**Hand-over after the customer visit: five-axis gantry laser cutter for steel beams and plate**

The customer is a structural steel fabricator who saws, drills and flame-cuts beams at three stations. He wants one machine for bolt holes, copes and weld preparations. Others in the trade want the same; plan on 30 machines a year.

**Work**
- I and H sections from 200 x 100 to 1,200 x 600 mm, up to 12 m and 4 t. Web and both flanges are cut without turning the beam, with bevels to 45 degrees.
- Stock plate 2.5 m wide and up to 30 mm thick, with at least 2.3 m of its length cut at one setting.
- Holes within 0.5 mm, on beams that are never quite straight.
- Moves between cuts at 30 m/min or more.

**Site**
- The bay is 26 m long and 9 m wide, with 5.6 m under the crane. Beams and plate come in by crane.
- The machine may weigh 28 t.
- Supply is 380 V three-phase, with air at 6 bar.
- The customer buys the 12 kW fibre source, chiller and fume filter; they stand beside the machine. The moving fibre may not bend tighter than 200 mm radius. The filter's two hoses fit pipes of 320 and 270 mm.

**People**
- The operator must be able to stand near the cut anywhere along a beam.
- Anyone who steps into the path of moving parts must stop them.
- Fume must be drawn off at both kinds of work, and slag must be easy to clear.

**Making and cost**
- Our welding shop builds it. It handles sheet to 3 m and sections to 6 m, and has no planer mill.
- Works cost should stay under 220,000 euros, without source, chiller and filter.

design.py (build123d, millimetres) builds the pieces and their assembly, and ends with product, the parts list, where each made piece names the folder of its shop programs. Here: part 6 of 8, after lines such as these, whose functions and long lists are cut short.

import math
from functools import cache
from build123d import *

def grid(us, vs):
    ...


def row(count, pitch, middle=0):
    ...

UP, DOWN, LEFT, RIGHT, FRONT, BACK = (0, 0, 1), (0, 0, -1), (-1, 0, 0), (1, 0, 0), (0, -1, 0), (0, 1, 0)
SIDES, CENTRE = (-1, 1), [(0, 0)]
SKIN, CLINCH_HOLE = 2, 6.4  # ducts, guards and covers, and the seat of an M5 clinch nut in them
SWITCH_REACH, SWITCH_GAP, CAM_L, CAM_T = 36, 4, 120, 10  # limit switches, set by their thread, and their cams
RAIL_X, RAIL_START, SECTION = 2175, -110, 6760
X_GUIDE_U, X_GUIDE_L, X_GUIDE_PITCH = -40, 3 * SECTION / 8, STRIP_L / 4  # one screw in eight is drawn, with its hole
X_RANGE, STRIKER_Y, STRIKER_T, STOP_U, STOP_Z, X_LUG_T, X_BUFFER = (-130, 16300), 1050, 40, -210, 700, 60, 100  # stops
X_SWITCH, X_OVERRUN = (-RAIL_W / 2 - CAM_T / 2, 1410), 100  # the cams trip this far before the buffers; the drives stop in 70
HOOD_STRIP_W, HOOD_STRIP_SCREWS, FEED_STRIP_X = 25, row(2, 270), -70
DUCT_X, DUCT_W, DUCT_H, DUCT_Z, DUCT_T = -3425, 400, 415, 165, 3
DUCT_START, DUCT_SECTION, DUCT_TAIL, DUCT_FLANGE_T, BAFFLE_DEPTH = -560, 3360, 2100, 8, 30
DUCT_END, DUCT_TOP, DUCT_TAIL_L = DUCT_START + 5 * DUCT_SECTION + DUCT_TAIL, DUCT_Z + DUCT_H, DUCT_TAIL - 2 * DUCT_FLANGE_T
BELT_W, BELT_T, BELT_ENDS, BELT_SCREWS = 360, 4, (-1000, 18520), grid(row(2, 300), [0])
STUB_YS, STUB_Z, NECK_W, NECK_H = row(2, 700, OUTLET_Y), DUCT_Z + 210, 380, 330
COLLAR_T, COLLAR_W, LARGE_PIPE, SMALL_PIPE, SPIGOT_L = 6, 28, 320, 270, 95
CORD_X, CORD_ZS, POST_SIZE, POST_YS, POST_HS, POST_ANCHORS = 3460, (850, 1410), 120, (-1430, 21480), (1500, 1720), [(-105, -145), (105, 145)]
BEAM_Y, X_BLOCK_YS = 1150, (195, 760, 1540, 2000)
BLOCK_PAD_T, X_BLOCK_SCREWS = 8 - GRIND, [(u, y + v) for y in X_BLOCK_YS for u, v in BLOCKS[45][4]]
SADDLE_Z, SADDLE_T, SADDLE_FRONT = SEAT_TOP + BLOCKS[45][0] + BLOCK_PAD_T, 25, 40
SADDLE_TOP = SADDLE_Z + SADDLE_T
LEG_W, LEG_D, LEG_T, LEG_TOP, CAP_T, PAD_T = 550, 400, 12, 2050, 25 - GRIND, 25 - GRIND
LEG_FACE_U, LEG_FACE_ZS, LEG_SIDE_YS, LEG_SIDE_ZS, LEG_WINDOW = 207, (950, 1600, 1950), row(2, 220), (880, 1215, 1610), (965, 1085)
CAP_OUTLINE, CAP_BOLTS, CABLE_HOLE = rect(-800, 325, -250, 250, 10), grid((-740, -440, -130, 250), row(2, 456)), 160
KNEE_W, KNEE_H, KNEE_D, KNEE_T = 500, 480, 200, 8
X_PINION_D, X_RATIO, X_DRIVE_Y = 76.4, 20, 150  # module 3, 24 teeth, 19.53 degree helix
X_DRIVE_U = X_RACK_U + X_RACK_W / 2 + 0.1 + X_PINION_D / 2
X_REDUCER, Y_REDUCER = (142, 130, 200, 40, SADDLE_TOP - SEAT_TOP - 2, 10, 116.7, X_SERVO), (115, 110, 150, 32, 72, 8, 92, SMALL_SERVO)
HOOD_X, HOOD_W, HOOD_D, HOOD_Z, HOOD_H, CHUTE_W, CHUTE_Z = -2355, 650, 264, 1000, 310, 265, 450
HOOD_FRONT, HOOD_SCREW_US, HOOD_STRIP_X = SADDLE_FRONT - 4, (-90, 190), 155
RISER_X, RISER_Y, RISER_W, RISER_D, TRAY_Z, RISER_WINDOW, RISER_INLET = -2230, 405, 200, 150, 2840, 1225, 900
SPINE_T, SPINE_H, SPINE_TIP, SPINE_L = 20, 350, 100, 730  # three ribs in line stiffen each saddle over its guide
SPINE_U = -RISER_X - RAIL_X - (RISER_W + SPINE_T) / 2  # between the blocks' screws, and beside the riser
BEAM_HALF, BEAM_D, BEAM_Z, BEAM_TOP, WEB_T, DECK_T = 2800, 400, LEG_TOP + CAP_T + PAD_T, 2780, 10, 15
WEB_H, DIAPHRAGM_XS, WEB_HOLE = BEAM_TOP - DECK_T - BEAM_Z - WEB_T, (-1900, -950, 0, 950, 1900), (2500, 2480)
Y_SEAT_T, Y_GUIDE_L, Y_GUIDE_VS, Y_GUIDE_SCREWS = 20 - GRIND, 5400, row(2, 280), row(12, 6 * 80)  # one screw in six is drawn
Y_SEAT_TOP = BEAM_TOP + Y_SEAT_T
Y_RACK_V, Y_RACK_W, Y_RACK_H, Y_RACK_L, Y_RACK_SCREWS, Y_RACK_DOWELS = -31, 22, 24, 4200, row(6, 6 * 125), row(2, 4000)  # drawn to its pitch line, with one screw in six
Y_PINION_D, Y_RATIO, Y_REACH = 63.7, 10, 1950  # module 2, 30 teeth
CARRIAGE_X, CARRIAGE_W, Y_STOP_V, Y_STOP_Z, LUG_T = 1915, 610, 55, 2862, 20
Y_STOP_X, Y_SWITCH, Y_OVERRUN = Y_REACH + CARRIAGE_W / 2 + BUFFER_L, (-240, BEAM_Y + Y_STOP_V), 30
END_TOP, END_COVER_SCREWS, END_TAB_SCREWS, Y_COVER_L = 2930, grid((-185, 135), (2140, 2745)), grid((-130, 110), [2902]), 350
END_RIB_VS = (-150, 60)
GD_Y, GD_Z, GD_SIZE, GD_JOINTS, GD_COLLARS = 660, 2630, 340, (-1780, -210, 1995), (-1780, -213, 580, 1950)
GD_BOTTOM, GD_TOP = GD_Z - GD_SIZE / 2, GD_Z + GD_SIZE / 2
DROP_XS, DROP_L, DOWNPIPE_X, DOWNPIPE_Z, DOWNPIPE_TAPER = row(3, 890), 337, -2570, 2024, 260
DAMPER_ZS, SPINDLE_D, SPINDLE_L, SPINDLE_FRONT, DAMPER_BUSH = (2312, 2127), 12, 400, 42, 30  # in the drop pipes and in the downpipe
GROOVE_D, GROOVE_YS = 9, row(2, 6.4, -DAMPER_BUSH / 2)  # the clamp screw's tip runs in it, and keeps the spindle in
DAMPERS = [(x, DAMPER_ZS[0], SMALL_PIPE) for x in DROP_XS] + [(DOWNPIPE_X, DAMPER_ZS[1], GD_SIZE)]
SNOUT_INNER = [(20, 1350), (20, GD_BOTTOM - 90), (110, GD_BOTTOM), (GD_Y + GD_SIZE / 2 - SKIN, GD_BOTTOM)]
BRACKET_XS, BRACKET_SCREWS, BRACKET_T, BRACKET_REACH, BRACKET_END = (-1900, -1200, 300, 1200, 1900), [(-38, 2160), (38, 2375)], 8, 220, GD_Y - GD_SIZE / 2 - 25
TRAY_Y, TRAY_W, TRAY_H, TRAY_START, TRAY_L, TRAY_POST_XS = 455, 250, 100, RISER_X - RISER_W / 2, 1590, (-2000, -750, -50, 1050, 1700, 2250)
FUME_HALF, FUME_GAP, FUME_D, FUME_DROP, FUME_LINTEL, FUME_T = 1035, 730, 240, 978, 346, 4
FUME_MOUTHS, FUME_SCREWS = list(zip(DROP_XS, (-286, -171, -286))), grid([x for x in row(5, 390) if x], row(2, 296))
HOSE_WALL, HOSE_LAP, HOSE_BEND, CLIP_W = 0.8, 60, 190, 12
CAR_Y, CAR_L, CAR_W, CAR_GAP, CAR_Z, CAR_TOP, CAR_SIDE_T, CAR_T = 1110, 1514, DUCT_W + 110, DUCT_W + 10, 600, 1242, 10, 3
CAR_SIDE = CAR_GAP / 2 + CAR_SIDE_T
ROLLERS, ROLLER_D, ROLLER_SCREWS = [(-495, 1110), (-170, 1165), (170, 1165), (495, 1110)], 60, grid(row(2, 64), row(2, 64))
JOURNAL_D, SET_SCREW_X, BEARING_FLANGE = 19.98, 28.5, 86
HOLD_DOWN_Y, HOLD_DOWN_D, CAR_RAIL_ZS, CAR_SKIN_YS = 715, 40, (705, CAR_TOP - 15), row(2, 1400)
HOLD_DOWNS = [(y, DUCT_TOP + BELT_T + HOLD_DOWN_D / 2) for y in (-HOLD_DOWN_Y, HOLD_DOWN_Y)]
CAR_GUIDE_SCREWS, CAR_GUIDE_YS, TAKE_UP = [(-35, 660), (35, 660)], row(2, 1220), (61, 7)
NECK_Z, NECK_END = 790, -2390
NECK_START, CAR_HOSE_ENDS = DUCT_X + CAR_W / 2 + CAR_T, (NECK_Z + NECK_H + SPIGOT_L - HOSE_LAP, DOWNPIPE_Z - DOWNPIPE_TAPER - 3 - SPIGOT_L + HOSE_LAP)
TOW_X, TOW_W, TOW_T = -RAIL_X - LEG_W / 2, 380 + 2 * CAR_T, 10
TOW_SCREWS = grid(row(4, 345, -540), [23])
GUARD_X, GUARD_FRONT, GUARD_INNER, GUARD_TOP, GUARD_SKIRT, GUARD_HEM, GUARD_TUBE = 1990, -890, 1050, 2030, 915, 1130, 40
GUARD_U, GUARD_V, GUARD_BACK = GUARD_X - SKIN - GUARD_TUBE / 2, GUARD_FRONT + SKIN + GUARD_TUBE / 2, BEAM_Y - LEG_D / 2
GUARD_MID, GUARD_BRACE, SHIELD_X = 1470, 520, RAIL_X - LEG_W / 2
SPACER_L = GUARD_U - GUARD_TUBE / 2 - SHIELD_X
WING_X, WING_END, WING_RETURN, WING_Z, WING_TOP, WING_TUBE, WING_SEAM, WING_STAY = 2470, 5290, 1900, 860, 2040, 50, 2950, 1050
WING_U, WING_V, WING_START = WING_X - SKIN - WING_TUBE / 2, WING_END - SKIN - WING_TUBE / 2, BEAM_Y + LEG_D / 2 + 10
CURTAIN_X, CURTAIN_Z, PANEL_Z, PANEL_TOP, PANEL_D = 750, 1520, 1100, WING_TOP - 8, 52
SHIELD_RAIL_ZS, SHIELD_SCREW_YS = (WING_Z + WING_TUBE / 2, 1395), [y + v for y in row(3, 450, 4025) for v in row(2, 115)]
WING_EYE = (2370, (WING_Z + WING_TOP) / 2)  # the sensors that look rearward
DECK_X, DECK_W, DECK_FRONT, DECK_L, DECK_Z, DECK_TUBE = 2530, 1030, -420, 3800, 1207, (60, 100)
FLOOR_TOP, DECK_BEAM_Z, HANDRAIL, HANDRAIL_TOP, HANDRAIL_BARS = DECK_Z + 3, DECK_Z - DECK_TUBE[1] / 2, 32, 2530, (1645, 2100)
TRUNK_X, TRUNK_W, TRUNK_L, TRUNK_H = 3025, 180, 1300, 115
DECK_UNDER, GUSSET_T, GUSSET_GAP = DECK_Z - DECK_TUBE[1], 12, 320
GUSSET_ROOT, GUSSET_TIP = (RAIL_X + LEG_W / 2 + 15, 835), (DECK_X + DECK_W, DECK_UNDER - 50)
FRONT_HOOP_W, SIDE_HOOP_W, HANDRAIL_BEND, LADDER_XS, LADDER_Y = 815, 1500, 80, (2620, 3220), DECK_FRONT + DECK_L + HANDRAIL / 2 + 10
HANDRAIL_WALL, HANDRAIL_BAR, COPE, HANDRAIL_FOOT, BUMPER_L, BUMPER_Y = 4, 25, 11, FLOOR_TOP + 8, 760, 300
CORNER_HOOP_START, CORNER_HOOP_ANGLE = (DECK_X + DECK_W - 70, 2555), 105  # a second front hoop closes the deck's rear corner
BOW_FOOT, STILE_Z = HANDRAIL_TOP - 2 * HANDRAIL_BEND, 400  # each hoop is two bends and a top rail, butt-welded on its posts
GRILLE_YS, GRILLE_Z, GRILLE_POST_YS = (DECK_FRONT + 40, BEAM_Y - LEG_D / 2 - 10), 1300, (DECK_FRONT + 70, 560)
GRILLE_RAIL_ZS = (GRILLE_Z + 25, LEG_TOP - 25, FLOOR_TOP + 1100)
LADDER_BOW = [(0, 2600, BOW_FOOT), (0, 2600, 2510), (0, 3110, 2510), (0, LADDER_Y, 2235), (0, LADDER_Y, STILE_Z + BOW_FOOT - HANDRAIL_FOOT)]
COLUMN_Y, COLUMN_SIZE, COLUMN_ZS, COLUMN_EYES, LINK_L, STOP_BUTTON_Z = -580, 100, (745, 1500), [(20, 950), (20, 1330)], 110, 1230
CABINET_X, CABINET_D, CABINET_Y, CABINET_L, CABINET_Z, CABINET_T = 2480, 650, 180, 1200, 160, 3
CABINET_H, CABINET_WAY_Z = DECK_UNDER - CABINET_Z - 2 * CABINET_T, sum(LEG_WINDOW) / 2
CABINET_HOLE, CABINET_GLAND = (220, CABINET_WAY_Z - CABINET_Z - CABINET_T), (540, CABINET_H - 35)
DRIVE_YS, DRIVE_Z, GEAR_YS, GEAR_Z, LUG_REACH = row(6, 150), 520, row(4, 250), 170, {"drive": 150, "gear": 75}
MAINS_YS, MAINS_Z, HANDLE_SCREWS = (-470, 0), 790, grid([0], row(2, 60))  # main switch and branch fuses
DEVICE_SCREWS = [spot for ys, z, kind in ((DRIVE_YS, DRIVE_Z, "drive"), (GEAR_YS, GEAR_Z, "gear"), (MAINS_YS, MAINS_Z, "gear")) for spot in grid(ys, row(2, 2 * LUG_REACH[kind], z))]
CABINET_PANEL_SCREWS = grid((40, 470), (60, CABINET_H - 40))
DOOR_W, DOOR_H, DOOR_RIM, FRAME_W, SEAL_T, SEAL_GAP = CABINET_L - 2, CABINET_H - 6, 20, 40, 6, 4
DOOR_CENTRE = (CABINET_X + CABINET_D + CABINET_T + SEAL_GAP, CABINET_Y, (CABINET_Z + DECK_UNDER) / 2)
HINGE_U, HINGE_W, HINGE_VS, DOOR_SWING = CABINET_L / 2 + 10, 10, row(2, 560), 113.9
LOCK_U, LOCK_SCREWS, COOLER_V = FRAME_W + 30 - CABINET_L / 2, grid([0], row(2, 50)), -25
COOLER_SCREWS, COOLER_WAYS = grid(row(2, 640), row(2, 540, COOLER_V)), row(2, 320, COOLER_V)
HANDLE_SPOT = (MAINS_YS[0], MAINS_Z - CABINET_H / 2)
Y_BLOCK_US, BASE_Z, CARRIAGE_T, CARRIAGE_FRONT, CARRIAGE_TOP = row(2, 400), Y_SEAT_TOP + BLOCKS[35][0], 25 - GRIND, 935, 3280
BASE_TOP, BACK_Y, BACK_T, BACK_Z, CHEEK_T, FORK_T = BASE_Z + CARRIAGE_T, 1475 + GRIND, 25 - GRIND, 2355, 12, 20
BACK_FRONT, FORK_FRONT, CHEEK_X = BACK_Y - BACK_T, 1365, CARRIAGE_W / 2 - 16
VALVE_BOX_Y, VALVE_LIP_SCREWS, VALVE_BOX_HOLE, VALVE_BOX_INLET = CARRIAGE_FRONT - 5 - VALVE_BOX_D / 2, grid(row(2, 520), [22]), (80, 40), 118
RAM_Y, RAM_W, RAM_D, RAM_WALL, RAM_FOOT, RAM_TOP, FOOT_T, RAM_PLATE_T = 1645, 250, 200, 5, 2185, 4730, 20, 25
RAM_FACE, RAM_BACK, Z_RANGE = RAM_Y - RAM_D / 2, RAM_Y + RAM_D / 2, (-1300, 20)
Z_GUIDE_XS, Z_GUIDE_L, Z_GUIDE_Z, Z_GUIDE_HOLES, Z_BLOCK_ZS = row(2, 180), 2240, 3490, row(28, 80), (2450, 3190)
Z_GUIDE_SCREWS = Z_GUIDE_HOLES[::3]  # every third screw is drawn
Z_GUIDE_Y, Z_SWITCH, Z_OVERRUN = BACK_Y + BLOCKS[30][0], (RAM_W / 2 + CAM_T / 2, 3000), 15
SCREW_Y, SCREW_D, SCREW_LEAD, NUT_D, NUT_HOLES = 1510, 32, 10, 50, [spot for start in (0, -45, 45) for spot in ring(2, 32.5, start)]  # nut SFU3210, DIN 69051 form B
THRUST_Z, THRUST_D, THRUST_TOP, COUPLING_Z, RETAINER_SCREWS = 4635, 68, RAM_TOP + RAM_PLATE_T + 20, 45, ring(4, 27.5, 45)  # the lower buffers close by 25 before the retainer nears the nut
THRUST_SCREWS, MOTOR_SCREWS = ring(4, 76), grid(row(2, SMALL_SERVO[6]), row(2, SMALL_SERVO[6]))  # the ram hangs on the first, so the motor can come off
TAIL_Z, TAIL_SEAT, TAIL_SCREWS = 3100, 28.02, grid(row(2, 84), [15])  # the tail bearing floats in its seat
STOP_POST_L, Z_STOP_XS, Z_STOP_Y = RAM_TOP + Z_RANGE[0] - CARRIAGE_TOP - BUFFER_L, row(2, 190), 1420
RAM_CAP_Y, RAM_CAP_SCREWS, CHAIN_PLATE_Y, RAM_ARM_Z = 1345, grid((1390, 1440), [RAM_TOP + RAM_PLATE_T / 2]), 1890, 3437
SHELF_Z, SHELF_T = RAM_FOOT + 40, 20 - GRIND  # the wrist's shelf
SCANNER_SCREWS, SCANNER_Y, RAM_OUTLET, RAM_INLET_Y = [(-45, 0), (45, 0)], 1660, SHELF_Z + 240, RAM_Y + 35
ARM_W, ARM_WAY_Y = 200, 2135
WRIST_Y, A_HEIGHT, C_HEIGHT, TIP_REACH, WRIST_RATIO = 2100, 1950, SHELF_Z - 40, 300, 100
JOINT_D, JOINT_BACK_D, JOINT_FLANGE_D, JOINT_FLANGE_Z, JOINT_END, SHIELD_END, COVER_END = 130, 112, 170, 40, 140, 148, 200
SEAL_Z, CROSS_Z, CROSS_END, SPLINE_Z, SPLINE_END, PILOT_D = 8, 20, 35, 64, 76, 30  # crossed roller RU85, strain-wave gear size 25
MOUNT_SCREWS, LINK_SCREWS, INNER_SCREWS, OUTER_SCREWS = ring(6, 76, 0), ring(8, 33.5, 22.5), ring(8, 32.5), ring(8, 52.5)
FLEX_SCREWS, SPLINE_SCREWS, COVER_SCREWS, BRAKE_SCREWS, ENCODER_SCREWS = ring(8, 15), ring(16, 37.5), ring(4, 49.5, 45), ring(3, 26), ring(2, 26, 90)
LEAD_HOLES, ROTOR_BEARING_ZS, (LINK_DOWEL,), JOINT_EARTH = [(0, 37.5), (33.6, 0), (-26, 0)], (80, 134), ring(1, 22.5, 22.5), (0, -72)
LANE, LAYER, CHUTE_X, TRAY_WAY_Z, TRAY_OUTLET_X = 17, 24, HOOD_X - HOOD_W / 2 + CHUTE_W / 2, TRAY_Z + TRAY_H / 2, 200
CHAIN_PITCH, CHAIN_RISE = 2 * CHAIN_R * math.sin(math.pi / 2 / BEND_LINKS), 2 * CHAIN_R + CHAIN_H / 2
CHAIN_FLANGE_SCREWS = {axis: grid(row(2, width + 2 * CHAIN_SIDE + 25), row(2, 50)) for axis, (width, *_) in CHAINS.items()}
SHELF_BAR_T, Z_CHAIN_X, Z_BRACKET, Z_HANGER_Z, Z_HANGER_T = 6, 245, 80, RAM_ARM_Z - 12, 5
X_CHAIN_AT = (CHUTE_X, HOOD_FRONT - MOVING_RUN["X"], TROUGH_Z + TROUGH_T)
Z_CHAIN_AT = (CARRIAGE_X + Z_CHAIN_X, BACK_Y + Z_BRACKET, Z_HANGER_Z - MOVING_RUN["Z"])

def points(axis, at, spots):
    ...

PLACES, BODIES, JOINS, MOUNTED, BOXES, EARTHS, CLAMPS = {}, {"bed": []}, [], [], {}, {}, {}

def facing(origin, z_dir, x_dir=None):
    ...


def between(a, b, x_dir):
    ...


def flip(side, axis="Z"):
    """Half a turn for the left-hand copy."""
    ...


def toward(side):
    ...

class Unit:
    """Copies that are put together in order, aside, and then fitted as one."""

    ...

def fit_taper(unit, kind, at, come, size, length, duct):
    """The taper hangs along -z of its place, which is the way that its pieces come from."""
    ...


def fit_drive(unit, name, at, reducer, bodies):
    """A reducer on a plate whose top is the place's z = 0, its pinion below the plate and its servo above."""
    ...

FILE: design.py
def fit_legs(hall):
    for side, hand in zip(SIDES, ("left", "right")):
        leg = Unit(f"{hand} leg", (side * RAIL_X, 0, 0), "gantry")
        saddle = leg.put("Saddle", Pos(Z=SADDLE_Z + SADDLE_T / 2) * flip(side, "Y"))
        leg.put("Block pad", (side * X_GUIDE_U, 0, SADDLE_Z), come=DOWN, weld=saddle)
        leg.put("Striker", (side * STOP_U, STRIKER_Y, SADDLE_Z), come=DOWN, weld=saddle)
        leg.put("Pinion guard", Pos(side * (X_DRIVE_U + 75), X_DRIVE_Y, SADDLE_Z) * flip(side) * Rot(Y=-90), come=DOWN, weld=saddle)
        column = Unit(f"{hand} leg tube", leg.at * Pos(Y=BEAM_Y), "gantry")
        walls = column.put("Leg tube", flip(side), weld=saddle)
        column.put("Leg rib", (side * SPINE_U, 0, SADDLE_TOP), come=DOWN, travel=SPINE_H + 10, weld=walls)
        leg.fit(column)
        leg.put("Saddle rib", *[Pos(side * SPINE_U, BEAM_Y + end * LEG_D / 2, SADDLE_TOP) * flip(end) for end in SIDES], weld=saddle + walls)
        cap = leg.put("Leg cap", Pos(0, BEAM_Y, LEG_TOP + CAP_T / 2) * flip(side), weld=walls)
        root = -side * LEG_W / 2
        webs = leg.put("Knee web", *[Pos(root, y, LEG_TOP) * flip(side) for y in row(2, KNEE_D - 30, BEAM_Y)], come=DOWN, weld=walls + cap)
        leg.put("Knee flange", between((root, BEAM_Y, LEG_TOP - KNEE_H), (root - side * KNEE_W, BEAM_Y, LEG_TOP), (0, side, 0)), come=DOWN, weld=webs)
        if side < 0:
            riser = leg.put("Cable riser", (RISER_X + RAIL_X, RISER_Y, 0), weld=saddle)
            leg.grommet("Small", riser, (RISER_X + RAIL_X, RISER_Y - RISER_D / 2, RISER_WINDOW), FRONT)
            leg.grommet("Large", riser, (RISER_X + RAIL_X - RISER_W / 2, RISER_Y, RISER_INLET), LEFT)
        leg.put("Proximity switch", (side * X_SWITCH[0], X_SWITCH[1], SADDLE_TOP))
        fit_drive(leg, "X", Pos(side * X_DRIVE_U, X_DRIVE_Y, SADDLE_TOP) * Rot(Z=90 * (side > 0)), X_REDUCER, (f"{hand} pinion", f"{hand} rotor"))
        hall.fit(leg, UP, 200)
        hall.screw(12, 45, UP, [(side * (RAIL_X + X_GUIDE_U + u), y, SADDLE_TOP) for u, y in X_BLOCK_SCREWS], body="gantry")
    hood = Unit("motor hood", (0, HOOD_FRONT, 0), "gantry")
    box = hood.put("Motor hood", (HOOD_X, 0, HOOD_Z))
    box += hood.put("Motor hood wall", (HOOD_X, 0, HOOD_Z), come=DOWN, weld=box)
    chute = hood.put("Chute front", (HOOD_X - HOOD_W / 2, 0, 0), come=DOWN, weld=box)
    hood.clinch(chute, BACK, [(CHUTE_X + u, SKIN, X_CHAIN_AT[2] + CHAIN_RISE + w) for u, w in CHAIN_FLANGE_SCREWS["X"]])
    chute += hood.put("Chute back", (HOOD_X - HOOD_W / 2, 0, 0), come=DOWN, weld=chute + box[1:])
    hood.grommet("Small", box[1:], (RISER_X, HOOD_D, RISER_WINDOW), BACK)
    hood.grommet("Large", chute[1:], (CHUTE_X, HOOD_D, RISER_INLET), BACK)
    x, z = HOOD_X + HOOD_STRIP_X, HOOD_Z + HOOD_STRIP_W / 2
    strip = hood.put("Hood strip", (x, SKIN, z), come=DOWN)
    hood.screw(5, 8, FRONT, [(x + u, 0, z) for u in HOOD_STRIP_SCREWS], "Button")
    hood.put("Gear guard", (-RAIL_X, 0, 0), come=FRONT, weld=strip + chute[:1])
    hall.fit(hood, UP, 2600)
    hall.screw(8, 16, FRONT, [(-RAIL_X - u, HOOD_FRONT, SADDLE_Z + SADDLE_T / 2) for u in HOOD_SCREW_US], body="gantry")


def fit_crossbeam(hall):
    beam = Unit("crossbeam", (0, BEAM_Y, 0), "gantry")
    floors = beam.butt("Beam floor", *[Pos(Z=BEAM_Z + WEB_T / 2) * flip(side) for side in SIDES])
    webs = beam.butt("Beam web", *[Pos(Y=(WEB_T - BEAM_D) / 2) * flip(side) for side in SIDES], weld=floors)
    ribs = beam.put("Beam diaphragm", *[(x, 0, BEAM_Z + WEB_T) for x in DIAPHRAGM_XS], weld=floors + webs)
    webs += beam.butt("Beam web", *[Pos(Y=(BEAM_D - WEB_T) / 2) * flip(side) for side in SIDES], come=BACK, weld=floors)
    decks = beam.butt("Beam deck", *[Pos(Z=BEAM_TOP) * flip(side) for side in SIDES], weld=webs)
    for side in SIDES:
        plate = beam.put("Beam end plate", (side * (BEAM_HALF + WEB_T / 2), 0, 0), come=toward(side), weld=floors + webs + decks)
        beam.put("Beam end rib", *[Pos(side * (BEAM_HALF + WEB_T), v, BEAM_TOP + 12) * flip(side) for v in END_RIB_VS], come=toward(side), weld=plate)
        beam.put("Beam pad", Pos(side * RAIL_X, 0, BEAM_Z - PAD_T / 2) * flip(side), come=DOWN, weld=floors)
        beam.put("Y stop lug", (side * (Y_STOP_X + LUG_T / 2), Y_STOP_V, Y_STOP_Z), weld=decks)
        beam.put("Y limit cam", (Y_SWITCH[0] + side * (Y_REACH - Y_OVERRUN + CAM_L / 2), Y_STOP_V, 0), weld=decks)
    beam.grommet("Large", webs[:2], (WEB_HOLE[0], -BEAM_D / 2, WEB_HOLE[1]), FRONT)
    beam.put("Y guide seat", *[(0, v, BEAM_TOP) for v in Y_GUIDE_VS], weld=decks)
    seat = beam.put("Y rack seat", (0, Y_RACK_V, BEAM_TOP), weld=decks)
    for v in Y_GUIDE_VS:
        _, *blocks = beam.step([beam.copy("Y guide", Pos(0, v, Y_SEAT_TOP) * Rot(Z=90))] + [beam.copy("Y block", Pos(CARRIAGE_X + u, v, Y_SEAT_TOP) * Rot(Z=90), "carriage") for u in Y_BLOCK_US])
        beam.rail_screws(8, 35, UP, points("z", Y_SEAT_TOP + 17, grid(Y_GUIDE_SCREWS, [v])), blocks, (-200, 0, 0))
    beam.put("Y rack", Pos(0, Y_RACK_V, Y_SEAT_TOP) * Rot(Z=90))
    beam.screw(6, 25, UP, points("z", Y_SEAT_TOP + 17, grid(Y_RACK_SCREWS, [Y_RACK_V])))
    beam.dowel(8, 40, UP, points("z", Y_SEAT_TOP - 18, grid(Y_RACK_DOWELS, [Y_RACK_V])), seat)
    for side in SIDES:
        outside = side * (BEAM_HALF + WEB_T)
        beam.put("Buffer", facing((side * Y_STOP_X, Y_STOP_V, Y_STOP_Z), toward(-side)), come=toward(-side), travel=20)
        cover = Unit(f"Y cover {side + 1}", beam.at * Pos(X=side * (BEAM_HALF - Y_COVER_L / 2)), "gantry")
        cover.clinch(cover.put("Y cover"), toward(-side), points("x", side * (Y_COVER_L / 2 - SKIN), END_TAB_SCREWS))
        beam.fit(cover, UP, 350)
        beam.screw(5, 16, toward(side), points("x", outside, END_TAB_SCREWS))
        beam.put("Beam end cover", (outside + side * 3, 0, 0), come=toward(side))
        beam.screw(8, 16, toward(side), points("x", outside + side * 6, END_COVER_SCREWS))
    hall.fit(beam)
    hall.screw(16, 45, UP, [(side * (RAIL_X + u), BEAM_Y + v, BEAM_Z) for side in SIDES for u, v in CAP_BOLTS], body="gantry")


def fit_damper(duct, k, walls):
    (x, z, width), body = DAMPERS[k], f"damper {k + 1}"
    front = Pos(x, GD_Y - width / 2, z)
    duct.put("Damper bush", front, come=FRONT, weld=walls)
    spindle = duct.put("Damper spindle", front, come=FRONT, travel=SPINDLE_L, body=body)
    duct.put("Damper blade", (x, GD_Y, z), come=DOWN, travel=DROP_L, body=body, weld=spindle)
    if x == DOWNPIPE_X:
        duct.put("Damper lever", front, come=FRONT, body=body, weld=spindle)
    CLAMPS[body] = duct.screw(6, 14, UP, [(x, GD_Y - (width + DAMPER_BUSH) / 2, z + GROOVE_D / 2 + 14)], onward=[(0, -150, 0)]) + spindle


def fit_gantry_ducts(hall):
    hood = Unit("fume hood", (0, BEAM_Y, BEAM_Z - FUME_T), "gantry")
    front = hood.put("Fume hood front", (0, -FUME_D / 2, 0))
    walls = hood.put("Fume hood arch", come=BACK, weld=front)
    walls += hood.put("Fume hood side", *map(flip, SIDES), come=BACK, weld=front)
    back = hood.put("Fume hood back", (0, FUME_D / 2 - SKIN, 0), come=BACK, weld=walls)
    hood.put("Fume hood top", weld=front + walls[1:] + back)
    mouths = hood.put("Small spigot", *[facing((x, -FUME_D / 2, z), FRONT) for x, z in FUME_MOUTHS], come=FRONT, weld=front)
    hall.fit(hood, FRONT, 500)
    hall.screw(8, 16, DOWN, [(x, BEAM_Y + v, BEAM_Z - FUME_T) for x, v in FUME_SCREWS], body="gantry")

    duct, floors = Unit("gantry duct", body="gantry"), []
    for x, hand in zip(GD_JOINTS, ("left", "right")):
        floors += duct.put(f"Gantry duct floor {hand}", (x, GD_Y, GD_Z), come=DOWN, weld=floors)
    roofs = duct.butt("Gantry duct roof", *[Pos(x, GD_Y, GD_Z) * Rot(X=180) for x in (GD_JOINTS[0], sum(GD_JOINTS[::2]) / 2)], weld=floors)
    for x in GD_COLLARS[::-1]:
        duct.put("Gantry duct collar", (x, GD_Y, GD_Z), come=LEFT, travel=x - GD_JOINTS[0] + 20, weld=floors + roofs)
    drops = duct.put("Drop pipe", *[(x, GD_Y, GD_BOTTOM) for x in DROP_XS], come=DOWN, weld=floors)
    duct.put("Drop ring", *[(x, GD_Y, 2205) for x in DROP_XS], come=DOWN, travel=100, weld=drops)
    for k in range(len(DROP_XS)):
        fit_damper(duct, k, drops)
    elbow = duct.put("Elbow cheek", (0, GD_Y + GD_SIZE / 2 - SKIN, 0), come=LEFT, weld=roofs[:1])
    wraps = duct.put("Elbow back", (0, GD_Y, 0), come=FRONT, weld=elbow + roofs[:1]) + duct.put("Elbow throat", (0, GD_Y, 0), come=LEFT, weld=elbow + floors[:1])
    elbow += duct.put("Elbow cheek", (0, GD_Y - GD_SIZE / 2, 0), come=FRONT, weld=wraps)
    for z in (2272, DOWNPIPE_Z - COLLAR_T / 2):
        rim = duct.put("Gantry duct collar", facing((DOWNPIPE_X, GD_Y, z), BACK, UP), come=DOWN, travel=300, weld=elbow + wraps)
    fit_damper(duct, len(DROP_XS), elbow)
    spigot = fit_taper(duct, "Large", Pos(DOWNPIPE_X, GD_Y, DOWNPIPE_Z), DOWN, GD_SIZE, DOWNPIPE_TAPER, rim)
    snout = (GD_JOINTS[2], 0, 0)
    cheeks = duct.put("Snout inner cheek", snout, come=RIGHT, weld=floors[1:] + roofs[1:])
    wraps = duct.put("Snout back", snout, come=RIGHT, weld=cheeks) + duct.put("Snout throat", snout, come=RIGHT, weld=cheeks)
    cheeks += duct.put("Snout outer cheek", (snout[0] + GD_SIZE - SKIN, 0, 0), come=RIGHT, weld=wraps)
    duct.put("Snout grille", (snout[0] + GD_SIZE / 2, SNOUT_INNER[0][0] - GD_SIZE / 2, SNOUT_INNER[0][1]), come=DOWN, weld=cheeks + wraps)
    duct.put("Snout strap", *[(snout[0] + GD_SIZE / 2, y, GD_Z) for y in (130, 320)], travel=400, weld=cheeks)
    wall, under = BEAM_Y - BEAM_D / 2, GD_BOTTOM - WING_TUBE
    arms = duct.put("Bracket arm", *[(x, 0, under + WING_TUBE / 2) for x in BRACKET_XS], come=DOWN, weld=floors + [name for name in BOXES if name.startswith("Elbow throat")])
    duct.put("Bracket cap", *[(x, BRACKET_END, under + WING_TUBE / 2) for x in BRACKET_XS], come=FRONT, weld=arms)
    plates = duct.put("Bracket plate", *[Pos(x, wall - BRACKET_T / 2, 0) * flip(x) for x in BRACKET_XS], come=BACK, weld=arms)
    struts = [between((x, wall - BRACKET_T, under - BRACKET_REACH), (x, wall - BRACKET_T - BRACKET_REACH, under), (0, 1, 1)) for x in BRACKET_XS]
    duct.put("Bracket strut", *struts, come=DOWN, weld=arms + plates)
    posts = duct.put("Tray post", *[(x, 0, (GD_TOP + TRAY_Z) / 2) for x in TRAY_POST_XS], weld=roofs + [name for name in BOXES if name.startswith(("Elbow back", "Snout back"))])
    duct.put("Y chain shelf", (0, VALVE_BOX_Y, TRAY_Z), weld=posts)
    trays = duct.butt("Top tray", *[(TRAY_START + k * TRAY_L, TRAY_Y, TRAY_Z) for k in range(3)], weld=posts)
    duct.put("Tray lid", (TRAY_START, TRAY_Y, TRAY_Z), travel=120, weld=trays[:2])
    hall.fit(duct, FRONT, 7, [(0, 0, 1700)])
    hall.screw(10, 35, FRONT, [(x + math.copysign(1, x) * u, wall - BRACKET_T, z) for x in BRACKET_XS for u, z in BRACKET_SCREWS], body="gantry")

    def hose(piece, place, size, pipes, ends):
        fitted = hall.put(piece, place, come=FRONT, travel=400, body="gantry", press=pipes)  # pushed over both pipes, then clipped
        hall.put(f"{size} hose clip", *[end * Pos(Z=HOSE_LAP / 2) for end in ends], come=FRONT, travel=400, body="gantry", clamp=fitted)

    for piece, (x, z) in zip(("Outer hose", "Middle hose", "Outer hose"), FUME_MOUTHS):
        ends = Pos(x, GD_Y, GD_BOTTOM - DROP_L), facing((x, BEAM_Y - FUME_D / 2 - SPIGOT_L, BEAM_Z - FUME_T + z), BACK, RIGHT)
        hose(piece, (x, 0, 0), "Small", drops + mouths, ends)
    ends = Pos(DOWNPIPE_X, GD_Y, CAR_HOSE_ENDS[0]), Pos(DOWNPIPE_X, GD_Y, CAR_HOSE_ENDS[1] - HOSE_LAP)
    hose("Car hose", (DOWNPIPE_X, GD_Y, 0), "Large", spigot + [name for name in BOXES if name.startswith("Large spigot") and name not in spigot], ends)


def fit_car(hall):
    car, edge = Unit("suction car", (DUCT_X, CAR_Y, 0), "gantry"), (CAR_SIDE + CAR_W / 2) / 2
    roof = car.put("Car roof", (0, 0, CAR_TOP))
    outer = car.put("Car outer side", (CAR_SIDE_T / 2 - CAR_SIDE, 0, 0), come=DOWN, weld=roof)
    sides = outer + car.put("Car inner side", (CAR_SIDE - CAR_SIDE_T / 2, 0, 0), come=DOWN, weld=roof)
    for side in SIDES:
        car.put("Car rail", *[(side * edge, 0, z) for z in CAR_RAIL_ZS], come=toward(side), weld=sides)
    car.put("Car rib", *[(-edge, y, 0) for y in (-CAR_L / 2 + 12.5, -372, 0, 372, CAR_L / 2 - 12.5)], come=LEFT, weld=outer)
    car.put("Take up block", *[(-CAR_SIDE, y + math.copysign(TAKE_UP[0], y), z) for y, z in ROLLERS], come=LEFT, weld=outer)
    for end in SIDES:
        car.put("Car end", (0, end * (CAR_L + CAR_T) / 2, 0), come=(0, end, 0), weld=sides + roof)
    root = (TOW_X - TOW_T - DUCT_X, 0, CAR_TOP + CAR_T)
    under = Unit("tow arm floor", car.at * Pos(root), "gantry")
    walls = under.put("Tow arm floor", weld=roof)
    for end in SIDES:
        under.clinch(walls, (0, -end, 0), points("y", end * (TOW_W / 2 - 2 * CAR_T), TOW_SCREWS))
    car.fit(under)
    cheeks = car.put("Tow arm cheek", *[(root[0], y, root[2]) for y in row(2, TOW_W - CAR_T)], weld=roof)
    for end in SIDES:
        car.screw(5, 8, (0, end, 0), [(root[0] + u, end * TOW_W / 2, root[2] + z) for u, z in TOW_SCREWS], "Button")
    walls += car.put("Tow arm top", root, travel=350, weld=cheeks + roof)
    car.put("Tow arm root", (TOW_X - DUCT_X, BEAM_Y - CAR_Y, 0), come=RIGHT, weld=cheeks + walls)
    for k, (y, z) in enumerate(HOLD_DOWNS):
        car.step([car.copy("Hold down axle", (0, y, z)), car.copy("Hold down roller", (0, y, z), f"hold down {k + 1}")], DOWN)
    for side in SIDES:
        car.screw(8, 35, toward(side), points("x", side * CAR_SIDE, HOLD_DOWNS))
    for k, (y, z) in enumerate(ROLLERS):
        car.put("Roller", facing((0, y, z), RIGHT), come=LEFT, travel=500, body=f"roller {k + 1}")
        for side in SIDES:
            at = Pos(side * CAR_SIDE, y, z) * flip(side)
            car.step([car.copy("Flange bearing", at), car.copy("Flange bearing insert", at, f"roller {k + 1}")], toward(side))
            car.put("Set screw", at * Pos(SET_SCREW_X, 0, JOURNAL_D / 2 + 6), travel=8, onward=[(150 * side, 0, 0)], body=f"roller {k + 1}")
    for side in SIDES:
        car.screw(10, 35, toward(side), [(side * (CAR_SIDE + 12), y + v, z + w) for y, z in ROLLERS for v, w in ROLLER_SCREWS], travel=150)
    for y, z in ROLLERS:
        end = math.copysign(1, y)
        car.screw(8, 35, (0, end, 0), [(-CAR_SIDE - TAKE_UP[1], y + end * (BEARING_FLANGE / 2 + 35), z)])
    for side in SIDES:
        car.put("Car guide", *[Pos(side * CAR_SIDE, y, 0) * flip(-side) for y in CAR_GUIDE_YS], come=toward(side))
        car.screw(8, 35, toward(side), [(side * (CAR_SIDE + 14), y + v, z) for y in CAR_GUIDE_YS for v, z in CAR_GUIDE_SCREWS])
        car.put("Car skirt", Pos(X=side * CAR_SIDE) * flip(-side), come=DOWN, glue=sides)
    neck = Unit("suction neck", body="gantry")
    skin = neck.put("Car skin", (DUCT_X + CAR_W / 2, CAR_Y, 0))
    walls = neck.put("Neck", (NECK_START, GD_Y, NECK_Z), come=RIGHT, weld=skin)
    walls += neck.put("Neck floor", (NECK_START, GD_Y, NECK_Z), come=DOWN, travel=350, weld=walls + skin)
    neck.put("Neck collar", (-2790, GD_Y, NECK_Z + NECK_H / 2), come=RIGHT, travel=420, weld=walls)
    neck.put("Large spigot", (DOWNPIPE_X, GD_Y, NECK_Z + NECK_H), weld=walls[:1])
    car.fit(neck, RIGHT)
    car.screw(6, 14, RIGHT, points("x", CAR_W / 2 + CAR_T, grid(CAR_SKIN_YS, CAR_RAIL_ZS)))
    hall.fit(car, LEFT, 1400)
    hall.screw(12, 30, LEFT, [(TOW_X - TOW_T, BEAM_Y + v, z) for v in LEG_SIDE_YS for z in LEG_SIDE_ZS[1:]], body="gantry")
    belt = [hall.copy("Belt front run", (DUCT_X, 0, DUCT_TOP)), hall.copy("Belt rear run", (DUCT_X, 0, DUCT_TOP)), hall.copy("Belt loop", (DUCT_X, CAR_Y, 0), "gantry")]
    hall.steps.append({"put": belt, "in_place": "threaded"})
    ends = (DUCT_START - 25, DUCT_END + 25)
    hall.put("Belt clamp", *[(DUCT_X, y, DUCT_TOP + BELT_T) for y in ends])
    hall.screw(6, 14, UP, [(DUCT_X + x, y, DUCT_TOP + BELT_T + 3) for y in ends for x, _ in BELT_SCREWS])


def fit_guards(hall):
    for side, hand in zip(SIDES, ("left", "right")):
        guard, u, top = Unit(f"{hand} front guard", body="gantry"), side * GUARD_U, GUARD_TOP - GUARD_TUBE / 2
        posts = guard.put("Guard post", (u, GUARD_V, 0))
        rails = guard.put("Guard side rail", *[(u, 0, z) for z in (GUARD_SKIRT + GUARD_TUBE / 2, GUARD_MID, top)], come=BACK, weld=posts)
        guard.put("Guard post", (u, GUARD_BACK - GUARD_TUBE / 2, 0), come=BACK, weld=rails)
        guard.put("Guard mid post", (u, -90, 0), come=toward(side), weld=rails)
        fronts = guard.put("Guard front rail", *[Pos(0, GUARD_V, z) * flip(side) for z in (GUARD_HEM + GUARD_TUBE / 2, top)], come=FRONT, weld=posts)
        guard.put("Guard inner post", (side * (GUARD_INNER + GUARD_TUBE / 2), GUARD_V, 0), come=FRONT, weld=fronts)
        x, y = u - side * GUARD_TUBE / 2, GUARD_V + GUARD_TUBE / 2
        guard.put("Guard brace", between((x, y + GUARD_BRACE, top), (x - side * GUARD_BRACE, y, top), (side, -1, 0)), weld=rails + fronts)
        guard.put(f"Front guard {hand}", come=(side * 0.707107, -0.707107, 0), weld=rails + fronts)
        spacers = guard.put("Tube spacer", *[Pos(side * SHIELD_X, GUARD_V + 80, z) * flip(side) for z in (GUARD_SKIRT + GUARD_TUBE / 2, GUARD_MID)], come=toward(-side), weld=rails)
        guard.put("Front shield", (side * (SHIELD_X - 1.5), 0, 0), come=toward(-side), weld=spacers)
        hall.fit(guard, FRONT, 2400)
        hall.screw(10, 35, FRONT, [(u, GUARD_BACK - 2, z) for z in LEG_FACE_ZS[1:]], body="gantry", travel=60)
        hall.screw(12, 30, toward(-side), [(side * (SHIELD_X - 3), BEAM_Y + v, z) for v in LEG_SIDE_YS for z in LEG_SIDE_ZS[:2]], body="gantry")
    wings, top, curtain = Unit("rear guard", body="gantry"), WING_TOP - WING_TUBE / 2, WING_SEAM - WING_TUBE / 2
    ties = wings.put("Wing tie", (0, curtain, top))
    for side in SIDES:
        u, levels = side * WING_U, (WING_Z + WING_TUBE / 2, top)
        rails = wings.put("Wing rail", (u, 0, top), come=toward(side), weld=ties)
        posts = wings.put("Wing post", (u, curtain, 0), (u, 4050, 0), come=DOWN, weld=rails)
        y, z = curtain - WING_TUBE / 2, WING_TOP - WING_TUBE
        wings.put("Wing stay", between((u, y, z - WING_STAY), (u, y - WING_STAY, z), (0, 1, 1)), come=DOWN, weld=rails + posts)
        rails += wings.put("Wing rail", (u, 0, levels[0]), come=DOWN, weld=posts)
        wings.put("Wing root", Pos(Y=WING_START - 5) * flip(side), come=FRONT, weld=rails)
        corner = wings.put("Wing corner post", (u, WING_V, 0), come=BACK, weld=rails)
        ends = wings.put("Wing end rail", *[Pos(0, WING_V, z) * flip(side) for z in levels], come=BACK, weld=corner)
        inner = wings.put("Wing corner post", (side * (WING_RETURN + WING_TUBE / 2), WING_V, 0), come=BACK, weld=ends)
        stiles = wings.put("Curtain post", *[(side * x, curtain, 0) for x in (CURTAIN_X + WING_TUBE / 2, 1400)], come=DOWN, weld=ties)
        low = wings.put("Curtain rail", Pos(0, curtain, CURTAIN_Z + WING_TUBE / 2) * flip(side), come=FRONT, weld=stiles + posts)
        wings.put("Curtain sheet", Pos(Y=WING_SEAM + SKIN / 2) * flip(side), come=BACK, weld=ties + low)
        wings.put("Wing sheet", Pos(Z=(WING_Z + WING_TOP) / 2) * flip(side, "Y"), come=(side * 0.707107, 0.707107, 0), weld=rails + ends)
        panel = wings.put("Wing panel", Pos(side * (WING_X - SKIN), 0, (PANEL_Z + PANEL_TOP) / 2) * flip(side, "Y"), come=toward(side), weld=rails)
        if side > 0:
            wings.put("Wing lining", (WING_U - WING_TUBE / 2, 0, 0), come=LEFT, weld=posts + rails[1:])
        arms = wings.put("Wing end rail", *[Pos(0, curtain, z) * flip(side) for z in SHIELD_RAIL_ZS], come=toward(-side), weld=rails[1:] + posts[:1])
        wings.put("Shield rail", *[Pos(side * (WING_RETURN + WING_TUBE / 2), 0, z) * flip(side, "Y") for z in SHIELD_RAIL_ZS], come=toward(-side), weld=arms + inner)
        wings.put("Wing shield", (side * (WING_RETURN - 1), 0, 0), come=toward(-side))
        wings.screw(5, 8, toward(-side), points("x", side * (WING_RETURN - SKIN), grid(SHIELD_SCREW_YS, SHIELD_RAIL_ZS)), "Button")
    wings.put("Wing tie", (0, curtain - 200, top), weld=[name for name in BOXES if name.startswith("Wing rail")])
    wings.put("Platform screen", (WING_X + 30, 0, 0), weld=panel)
    wings.put("Barrier sensor", *[facing((side * WING_EYE[0], WING_END, WING_EYE[1]), BACK) for side in SIDES], come=BACK)
    hall.fit(wings, BACK, 300)
    hall.screw(10, 35, BACK, [(side * (RAIL_X + LEG_FACE_U), WING_START, z) for side in SIDES for z in LEG_FACE_ZS], body="gantry")

def fit_platform(hall):
    deck, wide, face = Unit("platform", body="gantry"), DECK_TUBE[0], RAIL_X + LEG_W / 2
    root = deck.put("Platform root", (face, BEAM_Y, 0))
    gussets = deck.put("Platform gusset", *[(0, y, 0) for y in row(2, GUSSET_GAP, BEAM_Y)], come=RIGHT, weld=root)
    slope = math.degrees(math.atan2(GUSSET_TIP[1] - GUSSET_ROOT[1], GUSSET_TIP[0] - GUSSET_ROOT[0]))
    deck.put("Gusset plate", (GUSSET_TIP[0], BEAM_Y, DECK_UNDER - 6), Pos(GUSSET_TIP[0], BEAM_Y, GUSSET_TIP[1]) * Rot(Y=-slope), come=RIGHT, weld=gussets)
    for gusset, y, end in zip(gussets, row(2, GUSSET_GAP + GUSSET_T, BEAM_Y), SIDES):
        deck.grommet("Large", [gusset], (CABINET_X + CABINET_HOLE[0], y, CABINET_WAY_Z), (0, end, 0))
    stringers = deck.put("Platform stringer", *[(x, DECK_FRONT, DECK_BEAM_Z) for x in (DECK_X + wide / 2, DECK_X + DECK_W - wide / 2)], weld=gussets)
    joist_ys = (DECK_FRONT + wide / 2, CABINET_Y, CABINET_Y + CABINET_L / 2 - wide / 2, DECK_FRONT + DECK_L / 2, 2040, LADDER_BOW[0][1], DECK_FRONT + DECK_L - wide / 2)
    joists = deck.put("Platform joist", *[(DECK_X, y, DECK_BEAM_Z) for y in joist_ys], travel=120, weld=stringers)
    links = deck.put("Platform link", *[(DECK_X - LINK_L, y, DECK_BEAM_Z) for y in GRILLE_POST_YS], come=LEFT, weld=stringers)
    posts = deck.put("Platform post", *[(DECK_X - LINK_L - wide / 2, y, 0) for y in GRILLE_POST_YS], come=LEFT, weld=links)
    rails = deck.put("Grille rail", *[(DECK_X - LINK_L + GUARD_TUBE / 2, 0, z) for z in GRILLE_RAIL_ZS], come=RIGHT, weld=posts)
    deck.put("Platform grille", (DECK_X - LINK_L + GUARD_TUBE, 0, 0), come=RIGHT, weld=rails)
    link = deck.put("Platform link", Pos(CORD_X, DECK_FRONT, DECK_BEAM_Z) * Rot(Z=-90), come=FRONT, weld=joists)
    column = deck.put("Sensor column", (CORD_X, COLUMN_Y, 0), come=FRONT, weld=link)
    deck.put("Post cap", (CORD_X, COLUMN_Y, COLUMN_ZS[1]), weld=column)
    inside = (CABINET_X, CABINET_Y, CABINET_Z + CABINET_T)
    roof = deck.put("Cabinet plate", (CABINET_X, CABINET_Y, inside[2] + CABINET_H), come=DOWN, weld=stringers + joists)
    shell = Unit("cabinet body", inside, "gantry")
    body = shell.put("Cabinet body", weld=roof)
    shell.clinch(body, LEFT, points("x", 0, DEVICE_SCREWS))
    shell.clinch(body, BACK, points("y", CABINET_T - CABINET_L / 2, CABINET_PANEL_SCREWS))
    shell.put("Cabinet panel", (0, -CABINET_L / 2, 0), come=FRONT)
    shell.screw(5, 8, FRONT, points("y", -CABINET_L / 2 - SKIN, CABINET_PANEL_SCREWS), "Button")
    deck.fit(shell, DOWN)
    base = deck.put("Cabinet plate", (CABINET_X, CABINET_Y, CABINET_Z), come=DOWN, weld=body)
    shut = facing(DOOR_CENTRE, RIGHT, BACK)
    frame = deck.put("Door frame", shut, come=RIGHT, weld=body + roof + base)
    hangers = deck.put("Tube spacer", *[Pos(CABINET_X + x, BUMPER_Y, CABINET_Z) * Rot(Y=90) for x in (60, 500)], come=DOWN, weld=base)
    deck.put("Bumper bar", (CABINET_X, BUMPER_Y, CABINET_Z - SPACER_L - HANDRAIL_BAR / 2), come=DOWN, weld=hangers)
    floors = deck.put("Platform floor", *[(DECK_X, DECK_FRONT + k * DECK_L / 2, DECK_Z) for k in range(2)], weld=stringers)
    deck.put("Floor trunk", Pos(TRUNK_X, DECK_FRONT + 70 + TRUNK_L / 2, FLOOR_TOP + TRUNK_H) * Rot(Y=180), weld=floors)
    for name, start in (("front", Pos(DECK_X + 25, DECK_FRONT + 30)), ("corner", Pos(*CORNER_HOOP_START) * Rot(Z=CORNER_HOOP_ANGLE))):
        railing = Unit(f"{name} railing", start * Pos(X=FRONT_HOOP_W / 2), "gantry")
        top = railing.put("Front top rail", (0, 0, HANDRAIL_TOP))
        bow = railing.put("Railing bend", *[flip(end) * Pos(X=-FRONT_HOOP_W / 2) for end in SIDES], weld=top)
        hoop = railing.put("Railing post", *[(x, 0, 0) for x in row(2, FRONT_HOOP_W)], come=DOWN, weld=bow)
        railing.put("Front bar", *[(0, 0, z) for z in HANDRAIL_BARS], come=DOWN, travel=950, weld=hoop)
        railing.put("Railing foot", *[(x, 0, 0) for x in row(2, FRONT_HOOP_W)], come=DOWN, weld=hoop + floors)
        deck.fit(railing, UP)
    for y in (DECK_FRONT + 30 + SIDE_HOOP_W / 2, 1260 + SIDE_HOOP_W / 2):
        railing = Unit(f"side railing at {y:.0f}", (DECK_X + DECK_W - 25, y, 0), "gantry")
        top = railing.put("Railing post", Pos(0, (BOW_FOOT + HANDRAIL_FOOT) / 2, HANDRAIL_TOP) * Rot(X=90))
        bow = railing.put("Railing bend", *[Rot(Z=90 * end) * Pos(X=-SIDE_HOOP_W / 2) for end in SIDES], weld=top)
        hoop = railing.put("Railing post", *[(0, v, 0) for v in row(2, SIDE_HOOP_W)], come=DOWN, weld=bow)
        hoop += railing.put("Stanchion", come=RIGHT)
        railing.put("Side bar", *[Pos(Z=z) * flip(end) for z in HANDRAIL_BARS[::-1] for end in SIDES], come=DOWN, travel=950, weld=hoop)
        railing.put("Railing foot", *[(0, v, 0) for v in row(2, SIDE_HOOP_W)], come=DOWN, weld=hoop + floors)
        railing.put("Railing foot", come=DOWN, weld=hoop[2:] + floors)
        deck.fit(railing, UP)
    feet = deck.put("Railing foot", *[(x, LADDER_BOW[0][1], 0) for x in LADDER_XS], weld=floors)
    lugs = deck.put("Ladder lug", *[(x, LADDER_Y, DECK_BEAM_Z) for x in LADDER_XS], come=BACK, weld=joists)
    rails = deck.put("Railing post", *[(x, LADDER_Y, STILE_Z - HANDRAIL_FOOT) for x in LADDER_XS], come=BACK, weld=lugs)  # open below, so that they drain
    posts = deck.put("Railing post", *[(x, LADDER_BOW[0][1], 0) for x in LADDER_XS], weld=feet)
    deck.put("Ladder bow", *[(x, 0, 0) for x in LADDER_XS], weld=posts + rails)
    deck.put("Rung", *[(0, LADDER_Y, z) for z in row(3, 250, 700)], come=DOWN, travel=600, weld=rails)
    deck.put("Barrier sensor", *[facing((CORD_X + u, COLUMN_Y - COLUMN_SIZE / 2, z), FRONT) for u, z in COLUMN_EYES], come=FRONT)
    deck.put("Stop button", facing((CORD_X + COLUMN_SIZE / 2, COLUMN_Y, STOP_BUTTON_Z), RIGHT), come=RIGHT)
    wall, devices = CABINET_X + CABINET_T, [("Servo drive", y, DRIVE_Z) for y in DRIVE_YS]
    devices += [(piece, y, GEAR_Z) for piece, y in zip(("Safety relay", "Power supply", "Contactor", "Earth bar"), GEAR_YS)]
    devices += [(piece, y, MAINS_Z) for piece, y in zip(("Main switch", "Branch fuses"), MAINS_YS)]
    deck.step([deck.copy(piece, (wall, CABINET_Y + y, inside[2] + z)) for piece, y, z in devices], RIGHT, 700)
    deck.screw(5, 8, RIGHT, [(wall + 3, CABINET_Y + y, inside[2] + z) for y, z in DEVICE_SCREWS], "Button")
    for size, end, (x, z) in (("Small", -1, CABINET_GLAND), ("Large", 1, CABINET_HOLE)):
        deck.grommet(size, body, (CABINET_X + x, CABINET_Y + end * CABINET_L / 2, inside[2] + z), (0, end, 0))
    deck.grommet("Small", column, (CORD_X, COLUMN_Y + COLUMN_SIZE / 2, inside[2] + CABINET_GLAND[1]), BACK)
    deck.put("Door seal", shut, come=RIGHT, glue=frame)
    door = Unit("cabinet door", shut, "door")
    leaf = door.put("Cabinet door")
    door.earth("door", leaf, (DOOR_W / 2 - 120, -300, 0), DOWN)
    handle = [(HANDLE_SPOT[0] + u, HANDLE_SPOT[1] + v) for u, v in HANDLE_SCREWS]
    door.clinch(leaf, DOWN, points("z", 0, handle))
    door.put("Cabinet cooler", (0, 0, CABINET_T))
    door.screw(6, 14, DOWN, points("z", 0, COOLER_SCREWS))
    door.step([door.copy("Lock case", (LOCK_U, 0, 0)), door.copy("Lock tongue", (LOCK_U, 0, 0), "tongue")], DOWN, 15)
    door.screw(5, 8, UP, [(LOCK_U + u, v, CABINET_T) for u, v in LOCK_SCREWS], "Button")
    deck.fit(door, BACK, 20, [(60, 0, 0)])
    for v in HINGE_VS:
        at = shut * Pos(HINGE_U, v, HINGE_W)
        pin, socket = deck.step([deck.copy("Hinge pin", at), deck.copy("Hinge socket", at, "door")], BACK, 20)
        JOINS.extend([[pin, body[0], "weld"], [socket, leaf[0], "weld"]])
    deck.put("Switch handle", shut * Pos(*HANDLE_SPOT, CABINET_T), come=RIGHT, body="door")
    deck.screw(5, 16, RIGHT, [tuple((shut * Pos(u, v, CABINET_T + 6)).position) for u, v in handle], body="door")
    hall.fit(deck, RIGHT, 300, [(0, -60, 0), (600, 0, 0)])
    hall.screw(12, 30, RIGHT, [(face + 15, BEAM_Y + v, z) for v in LEG_SIDE_YS for z in LEG_SIDE_ZS], body="gantry")


def bearing(unit, name, place, inner_body, come):
    return unit.step([unit.copy(f"{name} outer", place), unit.copy(f"{name} inner", place, inner_body)], come, 130)


def wrist_joint(name, at, fixed, moving):
    """Motor, gear, brake and encoder of one wrist axis, built on the bench."""
    joint, rotor = Unit(f"{name} joint", at, fixed), f"{name} rotor"
    housing = joint.put("Joint housing")
    joint.earth(f"{name} housing", [], (*JOINT_EARTH, JOINT_FLANGE_Z + 12), UP)
    outer, inner = bearing(joint, "Ball bearing", (0, 0, ROTOR_BEARING_ZS[0]), rotor, UP)
    joint.put("Wrist stator", glue=housing)
    spindle = Unit(f"{name} rotor shaft", at, rotor)
    shaft = spindle.put("Rotor shaft")
    spindle.put("Wrist rotor", travel=90, glue=shaft)
    joint.fit(spindle)
    JOINS.extend([[outer, housing[0], "press"], [inner, shaft[0], "press"]])
    outer, inner = bearing(joint, "Ball bearing", (0, 0, ROTOR_BEARING_ZS[1]), rotor, UP)
    JOINS.append([inner, shaft[0], "press"])
    joint.put("Bearing shield", press=[outer])
    _, hub = joint.step([joint.copy("Wrist brake"), joint.copy("Brake hub", body=rotor)])
    joint.screw(4, 20, UP, points("z", 158, BRAKE_SCREWS))
    _, magnets = joint.step([joint.copy("Wrist encoder"), joint.copy("Encoder ring", body=rotor)])
    joint.screw(3, 16, UP, points("z", 178, ENCODER_SCREWS))
    JOINS.extend([ring_on_shaft, shaft[0], "glue"] for ring_on_shaft in (hub, magnets))
    cover = joint.put("Joint cover")
    joint.screw(5, 70, UP, points("z", COVER_END, COVER_SCREWS))
    joint.put("Wave generator", come=DOWN, body=rotor, glue=shaft)
    joint.put("Circular spline", come=DOWN)
    joint.screw(4, 20, DOWN, points("z", SPLINE_Z, SPLINE_SCREWS))
    output = Unit(f"{name} output", at, moving)
    flange = output.put("Output flange")
    output.dowel(6, 20, DOWN, [(*LINK_DOWEL, 10)], flange)
    output.step([output.copy("Cross roller outer", body=fixed), output.copy("Cross roller inner")])
    output.screw(5, 25, DOWN, points("z", 7, INNER_SCREWS))
    output.put("Flexspline")
    output.screw(6, 14, UP, points("z", CROSS_END + 6, FLEX_SCREWS))
    output.put("Wire tube", travel=90, glue=flange)
    joint.fit(output, DOWN, 210)
    joint.put("Tube seal", (0, 0, COVER_END), travel=8, press=cover)
    joint.put("Lead grommet", *points("z", COVER_END, LEAD_HOLES), travel=6, press=cover)
    seal = Unit(f"{name} seal", at, fixed)
    seal.put("Lip seal", come=DOWN, press=seal.put("Seal ring"))
    joint.fit(seal, DOWN)
    joint.screw(5, 35, DOWN, points("z", SEAL_Z, OUTER_SCREWS))
    return joint


def ram_unit():
    ram, top = Unit("ram", (CARRIAGE_X, 0, 0), "ram"), RAM_TOP + RAM_PLATE_T
    column = ram.put("Ram tube", (0, RAM_Y, 0))
    ram.put("Z guide seat", *[(x, Z_GUIDE_Y, Z_GUIDE_Z) for x in Z_GUIDE_XS], come=FRONT, weld=column)
    plate = ram.put("Ram top plate", (0, SCREW_Y, RAM_TOP), weld=column)
    foot = ram.put("Ram foot plate", (0, 0, RAM_FOOT), come=DOWN, weld=column)
    shelf = ram.put("Wrist shelf", (0, WRIST_Y, SHELF_Z), come=BACK, weld=column)
    ram.put("Ram gusset", *[(x, 0, SHELF_Z) for x in row(2, 216)], weld=column + shelf)
    ram.put("Chain plate", come=BACK, weld=column)
    arm = ram.put("Hose arm", (0, 0, RAM_ARM_Z), come=BACK, weld=column)
    ram.grommet("Large", arm, (0, ARM_WAY_Y, RAM_ARM_Z), UP)
    ram.put("Z chain hanger", (Z_CHAIN_X, Z_CHAIN_AT[1] + CHAIN_RISE, Z_HANGER_Z), come=RIGHT, weld=arm)
    for end, limit in zip(SIDES, Z_RANGE):
        z = Z_SWITCH[1] - limit - end * (CAM_L / 2 - Z_OVERRUN)
        ram.put("Limit cam", Pos(RAM_W / 2, BACK_FRONT + SWITCH_REACH + SWITCH_GAP, z) * Rot(X=90), come=RIGHT, weld=column)
    ram.grommet("Large", column, (0, RAM_BACK, RAM_OUTLET), BACK)
    ram.grommet("Large", plate, (0, RAM_INLET_Y, top), UP)
    ram.earth("ram", shelf, (60, WRIST_Y - 200, SHELF_Z), UP)
    stops = [facing((x, Z_STOP_Y, RAM_TOP), DOWN) for x in Z_STOP_XS], [Pos(0, BACK_Y - BACK_T / 2, RAM_FOOT)]
    for places, come, base in zip(stops, (DOWN, UP), (plate, foot)):
        ram.put("Stop post", *places, come=come, weld=base)
    for x in Z_GUIDE_XS:
        rail, *blocks = [facing((x, Z_GUIDE_Y, z), FRONT, RIGHT) for z in (Z_GUIDE_Z, *Z_BLOCK_ZS)]
        _, *blocks = ram.step([ram.copy("Z guide", rail)] + [ram.copy("Narrow block", block, "carriage") for block in blocks], FRONT)
        ram.rail_screws(8, 35, FRONT, [(x, Z_GUIDE_Y - 14, Z_GUIDE_Z + z) for z in Z_GUIDE_SCREWS], blocks, (0, 0, 150))
    for places, come in zip(stops, (DOWN, UP)):
        ram.put("Buffer", *[place * Pos(Z=STOP_POST_L) for place in places], come=come, travel=20)
    thrust = Pos(0, SCREW_Y, THRUST_Z)
    ram.put("Thrust housing", thrust, travel=150)
    ram.screw(8, 35, UP, [(x, SCREW_Y + y, THRUST_TOP) for x, y in THRUST_SCREWS])
    _, inner = bearing(ram, "Thrust bearing", thrust, "Z screw", DOWN)
    ram.put("Bearing retainer", thrust, come=DOWN)
    ram.screw(4, 20, DOWN, [(x, SCREW_Y + y, THRUST_Z - 6) for x, y in RETAINER_SCREWS])
    screw, _ = ram.step([ram.copy("Ball screw", thrust, "Z screw"), ram.copy("Ball nut", (0, SCREW_Y, CARRIAGE_TOP), "carriage")], DOWN, 100)
    ram.put("Lock nut", thrust * Pos(Z=24), travel=140, body="Z screw")
    tail = Unit("screw tail", (CARRIAGE_X, SCREW_Y, TAIL_Z), "ram")
    tail.put("Tail block")
    _, inner = bearing(tail, "Tail bearing", (0, 0, 15), "Z screw", UP)
    JOINS.append([inner, screw, "press"])
    ram.fit(tail, DOWN, 40)
    ram.screw(5, 25, FRONT, [(x, RAM_FACE - 20, TAIL_Z + z) for x, z in TAIL_SCREWS])
    coupling = ram.put("Coupling", thrust * Pos(Z=COUPLING_Z), travel=100, body="Z screw", clamp=[screw])
    motor = Pos(0, SCREW_Y, THRUST_TOP) * Rot(Z=90)
    _, rotor = ram.step([ram.copy("Small servo", motor), ram.copy("Small servo rotor", motor, "Z screw")])
    JOINS.append([coupling[0], rotor, "clamp"])
    ram.screw(8, 35, UP, [(x, SCREW_Y + y, THRUST_TOP + 16) for x, y in MOTOR_SCREWS])
    ram.put("Ram cap", come=FRONT, travel=200)
    for side in SIDES:
        ram.screw(6, 14, toward(side), points("x", side * (RAM_W / 2 + 10 + SKIN), RAM_CAP_SCREWS))
    ram.put("Scanner", (0, SCANNER_Y, RAM_FOOT - FOOT_T), come=DOWN)
    ram.screw(6, 25, DOWN, [(x, SCANNER_Y + y, RAM_FOOT - FOOT_T - 6) for x, y in SCANNER_SCREWS])
    return ram
